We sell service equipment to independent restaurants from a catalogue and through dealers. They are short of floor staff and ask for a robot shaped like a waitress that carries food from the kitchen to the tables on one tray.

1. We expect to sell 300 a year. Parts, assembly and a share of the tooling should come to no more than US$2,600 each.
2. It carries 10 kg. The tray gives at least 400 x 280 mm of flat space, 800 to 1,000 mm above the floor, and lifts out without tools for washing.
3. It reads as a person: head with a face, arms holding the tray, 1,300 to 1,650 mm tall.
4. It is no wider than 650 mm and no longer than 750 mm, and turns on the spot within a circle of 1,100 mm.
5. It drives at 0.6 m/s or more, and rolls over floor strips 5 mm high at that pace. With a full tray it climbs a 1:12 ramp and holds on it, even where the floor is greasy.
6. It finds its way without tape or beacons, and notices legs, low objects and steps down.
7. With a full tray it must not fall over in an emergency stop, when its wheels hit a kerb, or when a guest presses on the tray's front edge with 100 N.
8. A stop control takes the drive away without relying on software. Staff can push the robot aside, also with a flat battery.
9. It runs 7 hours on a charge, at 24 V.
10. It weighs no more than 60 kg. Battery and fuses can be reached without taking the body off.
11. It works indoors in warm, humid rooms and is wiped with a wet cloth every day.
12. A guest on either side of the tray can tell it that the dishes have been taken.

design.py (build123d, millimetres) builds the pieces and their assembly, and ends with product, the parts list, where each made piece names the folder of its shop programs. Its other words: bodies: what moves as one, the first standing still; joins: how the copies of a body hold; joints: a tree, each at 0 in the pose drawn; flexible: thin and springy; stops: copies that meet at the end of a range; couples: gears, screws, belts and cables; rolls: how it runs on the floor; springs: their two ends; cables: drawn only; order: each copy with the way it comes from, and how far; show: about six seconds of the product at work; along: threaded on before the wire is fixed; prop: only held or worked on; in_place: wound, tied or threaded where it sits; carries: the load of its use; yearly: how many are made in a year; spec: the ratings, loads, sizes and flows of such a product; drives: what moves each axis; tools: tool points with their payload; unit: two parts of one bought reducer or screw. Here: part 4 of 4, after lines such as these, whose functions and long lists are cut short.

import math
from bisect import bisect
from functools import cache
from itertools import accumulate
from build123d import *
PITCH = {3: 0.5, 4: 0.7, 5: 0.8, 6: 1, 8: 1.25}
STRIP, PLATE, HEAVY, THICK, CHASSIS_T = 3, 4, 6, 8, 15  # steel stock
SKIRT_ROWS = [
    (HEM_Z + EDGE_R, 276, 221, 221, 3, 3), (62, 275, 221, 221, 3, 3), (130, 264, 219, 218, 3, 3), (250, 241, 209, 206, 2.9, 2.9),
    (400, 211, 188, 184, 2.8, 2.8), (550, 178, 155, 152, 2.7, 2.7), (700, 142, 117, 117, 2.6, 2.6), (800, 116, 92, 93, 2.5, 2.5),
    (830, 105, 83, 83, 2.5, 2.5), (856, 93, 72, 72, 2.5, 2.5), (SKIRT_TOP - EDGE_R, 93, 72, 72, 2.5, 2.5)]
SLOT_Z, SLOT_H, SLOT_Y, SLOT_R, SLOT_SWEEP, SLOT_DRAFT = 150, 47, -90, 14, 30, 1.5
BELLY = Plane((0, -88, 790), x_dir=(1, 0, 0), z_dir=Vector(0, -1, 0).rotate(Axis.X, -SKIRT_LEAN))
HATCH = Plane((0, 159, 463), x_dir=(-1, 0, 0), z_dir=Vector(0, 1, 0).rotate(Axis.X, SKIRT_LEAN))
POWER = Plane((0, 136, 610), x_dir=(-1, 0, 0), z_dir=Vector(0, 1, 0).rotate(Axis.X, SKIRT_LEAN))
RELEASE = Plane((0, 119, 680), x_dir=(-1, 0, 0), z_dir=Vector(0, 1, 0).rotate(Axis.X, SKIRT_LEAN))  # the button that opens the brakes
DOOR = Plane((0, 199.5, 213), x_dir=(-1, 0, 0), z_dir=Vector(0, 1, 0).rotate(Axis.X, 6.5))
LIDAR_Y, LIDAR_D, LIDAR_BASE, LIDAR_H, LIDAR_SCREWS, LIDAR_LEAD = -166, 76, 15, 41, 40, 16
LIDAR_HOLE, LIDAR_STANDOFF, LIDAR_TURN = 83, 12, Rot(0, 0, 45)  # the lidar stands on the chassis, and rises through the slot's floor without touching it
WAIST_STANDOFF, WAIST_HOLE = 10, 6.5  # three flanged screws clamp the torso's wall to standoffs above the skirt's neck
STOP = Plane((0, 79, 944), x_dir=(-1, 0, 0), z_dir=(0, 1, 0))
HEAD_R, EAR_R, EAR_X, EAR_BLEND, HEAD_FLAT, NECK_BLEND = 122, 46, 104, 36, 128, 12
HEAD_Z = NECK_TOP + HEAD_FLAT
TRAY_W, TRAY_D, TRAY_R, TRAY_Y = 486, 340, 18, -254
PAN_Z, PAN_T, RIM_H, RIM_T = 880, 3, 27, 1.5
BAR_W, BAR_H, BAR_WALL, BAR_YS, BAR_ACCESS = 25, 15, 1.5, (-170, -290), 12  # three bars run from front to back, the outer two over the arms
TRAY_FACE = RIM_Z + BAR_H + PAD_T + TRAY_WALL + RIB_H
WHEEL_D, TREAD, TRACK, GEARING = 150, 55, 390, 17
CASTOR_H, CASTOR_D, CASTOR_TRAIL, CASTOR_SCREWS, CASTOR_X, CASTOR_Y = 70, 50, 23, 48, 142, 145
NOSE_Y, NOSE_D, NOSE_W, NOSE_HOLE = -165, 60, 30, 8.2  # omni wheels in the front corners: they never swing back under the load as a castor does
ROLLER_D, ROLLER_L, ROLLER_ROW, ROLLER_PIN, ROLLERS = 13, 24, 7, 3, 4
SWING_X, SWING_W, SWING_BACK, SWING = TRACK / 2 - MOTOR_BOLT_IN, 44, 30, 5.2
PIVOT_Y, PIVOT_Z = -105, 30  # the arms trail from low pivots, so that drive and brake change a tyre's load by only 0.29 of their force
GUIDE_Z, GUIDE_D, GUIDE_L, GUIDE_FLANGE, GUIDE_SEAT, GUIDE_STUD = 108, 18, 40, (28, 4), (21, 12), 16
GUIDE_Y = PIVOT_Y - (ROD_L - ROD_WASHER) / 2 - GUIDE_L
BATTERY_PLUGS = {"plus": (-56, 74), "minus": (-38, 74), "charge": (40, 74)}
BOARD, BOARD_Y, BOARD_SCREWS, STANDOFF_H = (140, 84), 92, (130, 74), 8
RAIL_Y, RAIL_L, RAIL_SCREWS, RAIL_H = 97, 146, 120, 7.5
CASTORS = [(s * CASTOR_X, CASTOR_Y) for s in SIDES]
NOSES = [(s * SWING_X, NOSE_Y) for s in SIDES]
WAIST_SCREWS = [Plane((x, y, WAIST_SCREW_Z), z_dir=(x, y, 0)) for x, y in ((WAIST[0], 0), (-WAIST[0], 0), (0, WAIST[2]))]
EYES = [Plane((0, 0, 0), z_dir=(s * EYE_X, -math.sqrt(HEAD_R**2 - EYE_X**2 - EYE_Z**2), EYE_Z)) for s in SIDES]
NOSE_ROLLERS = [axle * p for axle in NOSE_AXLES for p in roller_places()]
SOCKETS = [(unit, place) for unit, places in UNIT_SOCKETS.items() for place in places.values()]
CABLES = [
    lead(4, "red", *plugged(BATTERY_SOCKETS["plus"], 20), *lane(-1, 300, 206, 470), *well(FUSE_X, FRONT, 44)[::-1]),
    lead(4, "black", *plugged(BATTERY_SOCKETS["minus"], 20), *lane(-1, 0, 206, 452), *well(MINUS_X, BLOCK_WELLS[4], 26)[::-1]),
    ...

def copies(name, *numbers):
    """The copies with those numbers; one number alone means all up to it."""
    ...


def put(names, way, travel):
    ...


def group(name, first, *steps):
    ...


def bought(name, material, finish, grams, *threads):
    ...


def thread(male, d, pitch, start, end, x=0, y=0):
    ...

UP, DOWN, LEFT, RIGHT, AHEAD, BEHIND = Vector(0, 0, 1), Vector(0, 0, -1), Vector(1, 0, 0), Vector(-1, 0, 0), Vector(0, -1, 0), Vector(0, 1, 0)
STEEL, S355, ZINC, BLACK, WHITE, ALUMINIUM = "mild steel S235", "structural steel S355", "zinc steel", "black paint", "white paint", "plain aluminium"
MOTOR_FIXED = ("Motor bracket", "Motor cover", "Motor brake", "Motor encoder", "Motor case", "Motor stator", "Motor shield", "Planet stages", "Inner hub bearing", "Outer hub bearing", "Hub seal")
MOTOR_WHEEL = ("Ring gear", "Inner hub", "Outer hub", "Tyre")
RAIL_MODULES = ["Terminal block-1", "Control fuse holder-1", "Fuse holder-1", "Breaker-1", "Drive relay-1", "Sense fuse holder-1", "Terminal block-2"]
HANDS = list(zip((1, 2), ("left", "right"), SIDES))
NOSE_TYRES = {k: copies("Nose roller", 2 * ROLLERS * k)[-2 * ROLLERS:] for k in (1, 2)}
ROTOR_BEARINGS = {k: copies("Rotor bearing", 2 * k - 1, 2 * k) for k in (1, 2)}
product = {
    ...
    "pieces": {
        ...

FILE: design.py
        "Platter": bought("stoneware platter 316 x 140", "ceramic", "#8d8478 plastic", 560) | {"prop": True},
        "Sauce bowl": bought("china sauce bowl 60", "ceramic", "white plastic", 55) | {"prop": True},
        "Waist standoff": bought("brass standoff M5 x 10, with stud", "brass", "brass", 4.3,
                                 thread(True, 5, PITCH[5], -1.2, -8), thread(False, 5, PITCH[5], WAIST_STANDOFF, 1.5)),
        "Waist screw": bought("flanged button head screw M5 x 10, ISO 7380-2, stainless", "stainless steel 304", "stainless steel", 2.6, thread(True, 5, PITCH[5], 0, -10)),
        "Panel screw": bought("flanged button head screw M5 x 20, ISO 7380-2, stainless", "stainless steel 304", "stainless steel", 3.8, thread(True, 5, PITCH[5], 0, -20)),
        "Neck nut": bought("flange nut M5, smooth, class 8, zinc plated, DIN 6923", "steel, class 8", ZINC, 2.1, thread(False, 5, PITCH[5], 0, 5)),
        "Guide nut": bought("serrated flange nut M8, class 8, zinc plated, DIN 6923", "steel, class 8", ZINC, 7, thread(False, 8, PITCH[8], 0, 8)),
        **{name: bought("cable tie 4.8 x 200, nylon, 220 N", "PA6", "black plastic", 1) | {"flexible": True} for name in ("Loom tie", "Lead tie")},
        "Standoff": bought("brass board standoff M3 x 8, with stud", "brass", "brass", 1.8, thread(True, 3, PITCH[3], -0.75, -6), thread(False, 3, PITCH[3], STANDOFF_H, 1.5)),
        "Lidar standoff": bought("brass standoff M3 x 12, with stud", "brass", "brass", 2.5, thread(True, 3, PITCH[3], -0.75, -6), thread(False, 3, PITCH[3], LIDAR_STANDOFF, 1.5)),
        "Side grommet": bought("nylon snap-in grommet for a 25 mm hole, bore 22.4, 4 mm panel", "PA6", "black plastic", 1.3) | {"flexible": True},
        "Loom grommet": bought("nylon snap-in grommet for a 40 mm hole, bore 37.4, 4 mm panel", "PA6", "black plastic", 2.2) | {"flexible": True},
        # Every screw and stud that ends in a tapped hole is set with medium threadlocker, but for those of the two covers; M8 takes 10 N m.
        **{name: {"bought": size} for size, names in {
            "ISO4762 M3x6": ["Board screw"], "ISO4762 M3x8": ["Lidar screw"], "ISO7380 M4x6": ["Rail screw"], "ISO7380 M4x8": ["Unit screw"], "ISO7380 M4x10": ["Box screw", "Tab screw"],
            "ISO4762 M5x8": ["Bond screw"], "ISO4762 M5x25": ["Neck screw"], "ISO7380 M5x20": ["Hem screw", "Screen screw"],
            "ISO7380 M6x8": ["Castor screw"], "ISO7380 M6x12": ["Fork screw"], "ISO7380 M6x40": ["Tray screw"], "ISO4017 M6x60": ["Levelling screw"], "ISO4032 M6": ["Levelling nut"],
            "ISO4762 M6x10": ["Bracket screw", "Battery screw"], "ISO4762 M6x12": ["Core screw", "Spring bracket screw"], "ISO4762 M6x16": ["Foot screw"],
            "ISO4762 M8x16": ["Tower screw"], "ISO4762 M8x20": ["Motor screw"], "ISO4762 M8x70": ["Nose bolt"], "ISO7040 M8": ["Nose nut", "Pillar nut"],
            "ISO7089 M10": ["Buffer washer"], "TAPPING 2.9x13": ["Speaker screw"], "TAPPING 2.9x9.5": ["Eye board screw"]}.items() for name in names},
    },
    "bodies": {
        "frame": ["Chassis plate-1"],
        **{f"{hand} swing": [f"{name}-{k}" for name in ("Swing arm", "Pivot sleeve", "Motor nut plate", *MOTOR_FIXED)]
           + [c for name in ("Pivot bush", "Rotor bearing", "Motor screw") for c in copies(name, 2 * k - 1, 2 * k)] for k, hand, s in HANDS},
        **{f"{hand} wheel": [f"{name}-{k}" for name in MOTOR_WHEEL] for k, hand, s in HANDS},
        **{f"{hand} rotor": [f"Motor rotor-{k}"] for k, hand, s in HANDS},
        **{f"castor {part} {k}": [f"Castor {part}-{k}"] for k in (1, 2) for part in ("fork", "wheel")},
        **{f"nose wheel {k}": [f"Nose wheel-{k}"] for k in (1, 2)},
        **{f"nose roller {k}": [f"Nose roller-{k}"] for k in range(1, len(NOSE_ROLLERS) + 1)},
        "lidar head": ["Lidar rotor-1", "Lidar head-1"],
        "stop head": ["Stop button head-1"],
        "power cap": ["Power button cap-1"],
        "release cap": ["Release button cap-1"],
    },
    "joins": [
        *[[f"Swing arm-{k}", f"Pivot sleeve-{k}", "weld"] for k in (1, 2)],  # MIG fillets
        *[[f"Upright-{k}", plate, "weld"] for k in range(1, 5) for plate in ("Top deck-1", "Waist plate-1")],
        *[[f"Mast tube-{k}", plate, "weld"] for k in (1, 2) for plate in ("Waist plate-1", "Socket plate-1", "Shoulder bar-1")],
        *[[f"{hand.title()} arm core-1", f"Core flange-{k}", "weld"] for k, hand, s in HANDS],
        *[[bar, "Tray rim-1", "weld"] for bar in copies("Tray bar", 3)],  # TIG
        *[[f"Box shelf-{k}", other, "weld"] for k in (1, 2) for other in (f"Tray bar-{k}", "Tray rim-1")],  # from above only, so that the pan lies flat
        *[["Tray pan-1", bar, "glue"] for bar in copies("Tray bar", 3)],  # elastic MS polymer, which also seals the pan to the rim all round
        ["Tray pan-1", "Tray rim-1", "glue"],
        *[[f"Bar strip-{k}", f"Tray bar-{k}", "glue"] for k in (1, 2, 3)],  # self-adhesive, as are gaskets and mat
        ["Panel gasket-1", "Service panel-1", "glue"],
        ["Door gasket-1", "Battery door-1", "glue"],
        ["Battery mat-1", "Chassis plate-1", "glue"],
        *[[strap, other, "tie"] for strap in copies("Battery strap", 2) for other in ("Battery-1", "Chassis plate-1")],
        ["Neck ring-1", "Head-1", "glue"],  # transfer tape, which holds it until the nuts are on
        *[[f"Pivot bush-{k}", f"Pivot sleeve-{(k + 1) // 2}", "press"] for k in range(1, 5)],
        *[[f"Buffer-{k}", f"Shoulder screw-{2 - k % 2}", "press"] for k in range(1, 5)],
        *[[f"Shell nut-{k}", "Skirt-1" if k <= 20 else "Torso-1", "crimp"] for k in range(1, 25)],  # rivet nuts are upset behind the wall, and drawn without the bulge
        *[[f"Core nut-{k}", "Left arm core-1" if k <= 2 else "Right arm core-1", "crimp"] for k in range(1, 5)],
        *[[f"Plug-{k}", unit, "press"] for k, (unit, place) in enumerate(SOCKETS, 1)],  # each plug latches
        *[[module, "Rail-1", "snap"] for module in RAIL_MODULES],
        # Methacrylate; each arm is closed on the bench, where its seam is dressed and painted over.
        *[[f"{hand} arm inner shell-1", f"{hand} arm outer shell-1", "glue"] for hand in ("Left", "Right")],
        *[[f"{name} former-{k}", f"{hand.title()} arm {other}-1", "glue"] for k, hand, s in HANDS for name in ("Upper", "Wrist") for other in ("core", "inner shell", "outer shell")],
        *[[f"Shoulder disc-{k}", f"{hand.title()} arm core-1", "glue"] for k, hand, s in HANDS],
        ["Visor-1", "Head-1", "glue"],  # peelable tape, so that the face comes off with all that is on it
        *[["Visor-1", other, "glue"] for other in ("Eye bracket-1", "Eye lens-1", "Eye lens-2")],
        *[["Eye bracket-1", other, "glue"] for other in ("Camera-1", "Presence sensor-1")],
        ["Screen glass-1", "Screen housing-1", "glue"],
        *[[f"Pivot pin-{k}", f"{other}-{k}", how] for k in (1, 2) for other, how in (("Pivot fork", "press"), ("Circlip", "snap"))],
        *[[f"Side grommet-{k}", "Driver deck-1" if k <= 2 else "Top deck-1", "snap"] for k in range(1, 5)],
        *[[f"Loom grommet-{k}", plate, "snap"] for k, plate in enumerate(("Top deck-1", "Waist plate-1"), 1)],
        *[[f"{name}-{k}", f"{hand.title()} side box-1", "glue"] for k, hand, s in HANDS for name in ("Touch panel", "Floor sensor", "Tray sensor")],
        *[[tie, "Upright-3", "tie"] for tie in copies("Loom tie", 2)],
        *[[f"Lead tie-{k}", f"Pillar-{8 - k % 2}", "tie"] for k in range(1, 5)],
        ["Stop button contacts-1", "Stop button body-1", "snap"],
        ["Platter-1", "Tray-1", "rests"],
        ["Sauce bowl-1", "Platter-1", "rests"],
        *[["Tray-1", pad, "rests"] for pad in copies("Bar strip", 3)],
    ],
    "joints": [
        *[{"name": f"{hand} swing", "type": "hinge", "on": "frame", "moves": f"{hand} swing", "at": [s * SWING_X, PIVOT_Y, PIVOT_Z], "axis": [1, 0, 0],
           "range": [-SWING, SWING]} for k, hand, s in HANDS],
        *[{"name": f"{hand} {part}", "type": "hinge", "on": f"{hand} swing", "moves": f"{hand} {part}", "at": [s * TRACK / 2, 0, WHEEL_D / 2], "axis": [1, 0, 0]}
          for k, hand, s in HANDS for part in ("wheel", "rotor")],
        *[{"name": f"castor swivel {k}", "type": "hinge", "on": "frame", "moves": f"castor fork {k}", "at": [x, y, CASTOR_H], "axis": [0, 0, 1]} for k, (x, y) in enumerate(CASTORS, 1)],
        *[{"name": f"castor wheel {k}", "type": "hinge", "on": f"castor fork {k}", "moves": f"castor wheel {k}", "at": [x, y + CASTOR_TRAIL, CASTOR_D / 2], "axis": [1, 0, 0]}
          for k, (x, y) in enumerate(CASTORS, 1)],
        *[{"name": f"nose wheel {k}", "type": "hinge", "on": "frame", "moves": f"nose wheel {k}", "at": [x, y, NOSE_D / 2], "axis": [1, 0, 0]} for k, (x, y) in enumerate(NOSES, 1)],
        *[{"name": f"nose roller {k + 1}", "type": "hinge", "on": f"nose wheel {k // (2 * ROLLERS) + 1}", "moves": f"nose roller {k + 1}", "at": list(p.position), "axis": list(Plane(p).z_dir)}
          for k, p in enumerate(NOSE_ROLLERS)],
        {"name": "lidar", "type": "hinge", "on": "frame", "moves": "lidar head", "at": [0, LIDAR_Y, SLOT_Z], "axis": [0, 0, 1]},
        {"name": "stop button", "type": "slide", "on": "frame", "moves": "stop head", "at": list(STOP.origin), "axis": list(-STOP.z_dir), "range": [0, 5]},
        *[{"name": f"{name} button", "type": "slide", "on": "frame", "moves": f"{name} cap", "at": list(seat.origin), "axis": list(-seat.z_dir), "range": [0, 2.5]}
          for name, seat in (("power", POWER), ("release", RELEASE))],
    ],
    "stops": [{"joint": f"{hand} swing", "at": end, "between": [f"Swing arm-{k}", f"Buffer-{k + more}"]} for k, hand, s in HANDS for end, more in ((-SWING, 0), (SWING, 2))],
    "couples": [{"follows": f"{hand} rotor", "drive": f"{hand} wheel", "ratio": -GEARING, "between": [f"Motor rotor-{k}", f"Ring gear-{k}"], "unit": True} for k, hand, s in HANDS],
    "springs": [{"copy": f"Suspension spring-{k}", "from": [f"{hand} swing", [s * SWING_X, PIVOT_Y - HEAVY / 2, GUIDE_Z]], "to": ["frame", [s * SWING_X, GUIDE_Y + GUIDE_FLANGE[1], GUIDE_Z]]} for k, hand, s in HANDS],
    # In service the speed is 0.7 m/s ahead, 0.4 up a ramp, and 0.2 down it or back, with 0.5 m/s2; the drivers' current limit is set to 4.5 N m a wheel, a push of 120 N.
    "drives": [
        *[{"joint": f"{hand} wheel", "by": [f"Motor stator-{k}", f"Motor rotor-{k}"], "rated": 10.8, "peak": 25.5, "speed": 846, "brake": True} for k, hand, s in HANDS],
        {"joint": "lidar", "by": ["Lidar base-1", "Lidar rotor-1"], "rated": 0.005, "peak": 0.015, "speed": 3600},  # the bought lidar's own spindle, whose torque is an estimate
    ],
    "rolls": {"along": [0, -1, 0], "wheels": [*[[f"{hand} wheel", f"Tyre-{k}"] for k, hand, s in HANDS], *[[f"castor wheel {k}", f"Castor wheel-{k}"] for k in (1, 2)],
                                              *[[f"nose wheel {k}", f"Nose wheel-{k}", *NOSE_TYRES[k]] for k in (1, 2)]]},
    "tools": [{"on": "Tray-1", "at": [0, TRAY_Y, TRAY_FACE], "payload_kg": 10}],
    "carries": [{"on": ["Tray-1"], "newtons": 100}],
    # Rails
    #   24 V, battery, 40 A peak: 32 A fuse, C 25 breaker, drive relay, plus block; the minus returns by the minus block, which a strap bonds to the frame; 4 mm2.
    #   24 V drives, 2 x 19 A peak: plus block to each servo driver, 2.5 mm2.
    #   24 V sense, 0.1 A: plus block by a 0.5 A fuse to the control board, 0.25 mm2; the board charges the drives' rail through it before the relay closes.
    #   24 V control, 2.5 A: from the battery's side of the main fuse by a 6 A fuse to the control board, 0.75 mm2; past its main switch, both stop channels and the drivers' logic.
    #   12 V, 2 A, control board's converter: computer, screen, side boxes, floor and tray sensors.  5 V, 0.2 A, its regulator: controller, eyes, presence sensor, rear sensor.
    #   5 V, 1 A, computer's USB: lidar and camera.  29 V, 2 A: charging socket to the battery's fused port, by two pairs of the door plug's pins.
    # Each hub motor's lead holds its phases, Hall sensors and encoder, all on its servo driver; the drivers take orders from the board by RS-485.
    # The stop button has two channels. One contact feeds the relay's coil; the other feeds both brakes, by leads of their own, and the drivers' torque-off inputs.
    # Either contact takes the torque away, and no program can hold the brakes open. The board reads both, and the rail behind the relay, and won't start if one sticks.
    # The charger's plug ties the socket's third pin to minus, which holds relay and brake feed off.
    # To push the robot, switch it off or press the stop, and hold the release button: it feeds the brakes from the board's fuse, with no switch, stop contact or controller in the way.
    # The drives are shut down at 23 V. At 22.5 V the main switch opens and the drain falls to 1 mA, so that a flat pack still opens the brakes weeks later.
    # The battery door and the skirt's two buttons each have one lead with a service loop, and a screwed plug just inside their opening.
    # The board reads the side boxes, the floor sensors, which see steps and low things 0.5 m ahead of the wheels, the tray sensors, which see a guest lean into the way, the rear sensor and the presence sensor, and switches the eyes.
    # The computer has lidar, camera, screen and speaker, and stops the robot when its inertial sensor or the drives' current shows a bump.
    "cables": CABLES,
    "order": [
        {"put": ["Chassis plate-1"]},
        put([c for name in ("Castor plate", "Castor fork", "Castor wheel") for c in copies(name, 2)], DOWN, 20),
        put(copies("Castor screw", 8), DOWN, 70),
        put(copies("Skirt bracket", 4), DOWN, 20),
        put(copies("Bracket screw", 8), DOWN, 30),
        put(copies("Pivot fork", 2) + ["Anti-tip foot-1"], DOWN, 20),
        put(copies("Fork screw", 8) + copies("Foot screw", 2), DOWN, 70),
        *[step for k, hand, s in HANDS for step in (
            group(f"{hand} nose", [f"Nose wheel-{k}", f"Nose sleeve-{k}", *NOSE_TYRES[k]], put(f"Nose spacer-{2 * k - 1}", LEFT * s, 20), put(f"Nose spacer-{2 * k}", RIGHT * s, 20)),
            put(f"@{hand} nose", DOWN, 60),
            put(f"Nose bolt-{k}", LEFT * s, 80),
            put(f"Nose nut-{k}", RIGHT * s, 20),
            group(f"{hand} rod", f"Shoulder screw-{k}", put(f"Buffer washer-{k}", AHEAD, 60), put(f"Buffer-{k}", AHEAD, 60)),
            group(f"{hand} motor", [f"{name}-{k}" for name in (*MOTOR_FIXED, *MOTOR_WHEEL, "Motor rotor")] + ROTOR_BEARINGS[k], put(f"Motor nut plate-{k}", BEHIND, 70)),
            group(f"{hand} drive", f"Swing arm-{k}", put(f"Pivot sleeve-{k}", DOWN, 20), put(f"Pivot bush-{2 * k - 1}", LEFT, 20), put(f"Pivot bush-{2 * k}", RIGHT, 20),
                  put(f"@{hand} rod", BEHIND, 60), put(f"Buffer-{k + 2}", AHEAD, 30), put(f"Suspension spring-{k}", AHEAD, 50), put(f"Spring guide-{k}", AHEAD, 60),
                  put(f"Spring bracket-{k}", AHEAD, 50), put(f"Guide nut-{k}", AHEAD, 20), put(f"@{hand} motor", BEHIND, 80), put(copies("Motor screw", 2 * k - 1, 2 * k), UP, 30)),
            put(f"@{hand} drive", UP, 130),
            put(f"Pivot pin-{k}", RIGHT * s, 80),
            put(f"Circlip-{k}", LEFT * s, 10))],
        put(copies("Spring bracket screw", 4), UP, 50),
        group("lidar", ["Lidar base-1", "Lidar rotor-1", "Lidar head-1"], put(copies("Lidar standoff", 4), DOWN, 20), put("Lidar plate-1", DOWN, 20), put(copies("Lidar screw", 4), DOWN, 20),
              put(copies("Levelling screw", 3), UP, 70), put(copies("Levelling nut", 3), DOWN, 70), put(copies("Levelling nut", 4, 5, 6), DOWN, 20)),
        put("@lidar", UP, 20),  # the beam is levelled and the nuts are locked before the skirt goes on
        put(f"Plug-{len(SOCKETS) - 1}", DOWN, 30),
        put(copies("Battery angle", 6), UP, 20),
        put(copies("Battery screw", 6), UP, 30),
        put("Battery mat-1", UP, 40),
        put("Battery-1", UP, 40),
        {"put": copies("Battery strap", 2), "in_place": "tied"},
        put(copies("Plug", len(BATTERY_PLUGS)), UP, 20),
        put(copies("Pillar", 4), UP, 30),
        put(copies("Pillar nut", 4), DOWN, 20),
        group("deck", "Driver deck-1", put(copies("Side grommet", 2), UP, 10), put(copies("Servo driver", 2) + ["Computer-1"], UP, 20), put(copies("Unit screw", 8), UP, 50),
              put(copies("Standoff", 6), UP, 20), put("Control board-1", UP, 50), put(copies("Board screw", 6), UP, 20),
              put("Door socket-1", DOWN, 20), put("Door socket nut-1", UP, 20)),
        put("@deck", UP, 30),
        put(copies("Pillar", 5, 6, 7, 8), UP, 60),
        put(copies("Plug", len(SOCKETS))[len(BATTERY_PLUGS):-2], UP, 20),
        group("tower", "Top deck-1", put(copies("Upright", 4), UP, 20), put("Waist plate-1", UP, 20), put(copies("Mast tube", 2), UP, 20), put("Shoulder bar-1", BEHIND, 20),
              put("Socket plate-1", BEHIND, 20), put(copies("Round socket", 6), DOWN, 20), put(copies("Round socket nut", 6), UP, 20),
              put(copies("Side grommet", 3, 4) + copies("Loom grommet", 2), UP, 10), put("Rail-1", BEHIND, 70), put(copies("Rail screw", 2), UP, 20),
              *[put(module, LEFT, RAIL_L) for module in RAIL_MODULES], put("Round socket-9", DOWN, 20), put("Round socket nut-9", UP, 20),
              put("Ring terminal-1", UP, 20), put("Bond screw-1", UP, 20)),
        put("@tower", UP, 20),
        put(copies("Tower screw", 4), UP, 30),
        {"put": copies("Loom tie", 2) + copies("Lead tie", 4), "in_place": "tied"},
        group("skirt", "Skirt-1", put(copies("Shell nut", 4), DOWN, 20), put(copies("Shell nut", 12)[4:], HATCH.z_dir, 20), put(copies("Shell nut", 20)[12:], DOOR.z_dir, 20),
              put("Speaker grille-1", BELLY.z_dir, 20), put(["Speaker frame-1", "Speaker cone-1"], -BELLY.z_dir, 20), put(copies("Speaker screw", 4), -BELLY.z_dir, 40),
              *[step for name, seat in (("Power", POWER), ("Release", RELEASE)) for step in (
                  put([f"{name} button body-1", f"{name} button cap-1"], seat.z_dir, 40), put(f"{name} button nut-1", -seat.z_dir, 40))]),
        put("@skirt", UP, 1130),
        put(copies("Hem screw", 4), DOWN, 30),
        put("Round plug-9", UP, 10),
        *[put(f"Waist standoff-{k}", plane.z_dir, 30) for k, plane in enumerate(WAIST_SCREWS, 1)],
        group("face", "Visor-1", *[put(f"Eye lens-{k}", -eye.z_dir, 20) for k, eye in enumerate(EYES, 1)], put("Eye bracket-1", BEHIND, 50),
              put(["Camera-1", "Presence sensor-1"], BEHIND, 40), put("Eye board-1", BEHIND, 30), put(copies("Eye board screw", 4), BEHIND, 20)),
        group("studs", "Neck ring-1", put(copies("Neck screw", 3), UP, 30)),
        group("head", "Head-1", {"put": ["@studs"], "path": [[0, 0, HEAD_FLAT], [0, -170, 0]]}, put("@face", AHEAD, 60)),
        group("torso", "Torso-1", put(copies("Shell nut", 24)[20:], BEHIND, 20), put("@head", UP, 30), put(copies("Neck nut", 3), DOWN, 400),
              put("Stop plate-1", BEHIND, 10), put(["Stop button body-1", "Stop button head-1"], BEHIND, 30), put("Stop button nut-1", AHEAD, 20), put("Stop button contacts-1", AHEAD, 20)),
        put("@torso", UP, 280),
        *[put(f"Waist screw-{k}", plane.z_dir, 30) for k, plane in enumerate(WAIST_SCREWS, 1)],
        *[step for k, hand, s in HANDS for step in (
            group(f"{hand} arm", f"{hand.title()} arm core-1", put(f"Core flange-{k}", AHEAD, 20), put(copies("Core nut", 2 * k - 1, 2 * k), UP, 20),
                  put([f"Upper former-{k}", f"Wrist former-{k}"], RIGHT * s, 60), put(f"{hand.title()} arm inner shell-1", RIGHT * s, 180),
                  put(f"{hand.title()} arm outer shell-1", LEFT * s, 60), put(f"Shoulder disc-{k}", DOWN, 70)),
            put(f"@{hand} arm", LEFT * s, 180),
            put(copies("Core screw", 4 * k)[-4:], BEHIND, 100))],
        put(copies("Round plug", 6), UP, 20),
        group("screen", ["Screen housing-1", "Screen glass-1"], put(f"Plug-{len(SOCKETS)}", AHEAD, 20)),
        put("@screen", BEHIND, 40),
        put(copies("Screen screw", 4), BEHIND, 30),
        group("panel", "Service panel-1", put("Panel gasket-1", -HATCH.z_dir, 20)),
        put("@panel", HATCH.z_dir, 20),
        put(copies("Panel screw", 8), HATCH.z_dir, 30),
        group("door", "Battery door-1", put("Door gasket-1", -DOOR.z_dir, 20), put(["Charging socket-1", "Rear sensor-1"], DOOR.z_dir, 30),
              put(["Charging socket nut-1", "Rear sensor nut-1"], -DOOR.z_dir, 30)),
        put("Door plug-1", UP, 20),
        put("@door", DOOR.z_dir, 40),
        put(copies("Panel screw", 16)[8:], DOOR.z_dir, 30),
        put(copies("Tray spacer", 4), UP, 20),
        group("rim", "Tray rim-1", put(copies("Tray bar", 3), DOWN, 30), put(copies("Box shelf", 2), DOWN, 30), put("Tray pan-1", DOWN, 20)),
        {"put": ["@rim"], "path": [[0, 0, 10], [0, -360, 0]]},
        put(copies("Tray screw", 4), UP, 60),
        *[step for k, hand, s in HANDS for step in (
            group(f"{hand} bracket", f"Box bracket-{k}", put(f"Round socket-{k + 6}", LEFT * s, 20), put(f"Round socket nut-{k + 6}", RIGHT * s, 20)),
            group(f"{hand} box", f"{hand.title()} side box-1", put(f"Floor sensor-{k}", DOWN, 20), put(f"Tray sensor-{k}", AHEAD, 20), put(f"@{hand} bracket", RIGHT * s, 20), put(copies("Box screw", 2 * k - 1, 2 * k), RIGHT * s, 40),
                  put(f"Touch panel-{k}", LEFT * s, 20), put(f"Round plug-{k + 6}", RIGHT * s, 20)),
            put(f"@{hand} box", LEFT * s, 70))],  # the lead is drawn out of the arm, plugged, and fed back
        put(copies("Tab screw", 4), DOWN, 80),
        put(copies("Bar strip", 3), UP, 20),
        {"put": ["Tray-1"], "path": [[0, 0, RIM_H - BAR_H], [0, -360, 0]]},
        {"put": ["Scarf-1"], "in_place": "tied"},
        put("Platter-1", UP, 40),
        put("Sauce bowl-1", UP, 40),
    ],
    "show": [
        {"light": True, "move": {"power button": 2.5}, "seconds": 0.5},
        {"move": {"roll": 900, "lidar": 1440}, "seconds": 2.5},
        {"move": {"lidar": 2160, **{f"castor swivel {k}": 180 for k in (1, 2)}}, "seconds": 1},
        {"move": {"roll": 500, "lidar": 3600}, "seconds": 2.5},
    ],
    "spec": {"size": [2 * SKIRT_ROWS[0][1], TRAY_D / 2 - TRAY_Y + SKIRT_ROWS[0][3], HEAD_Z + HEAD_R], "grams": 46000, "volts": 24, "watts": 64, "run_hours": 7},
}
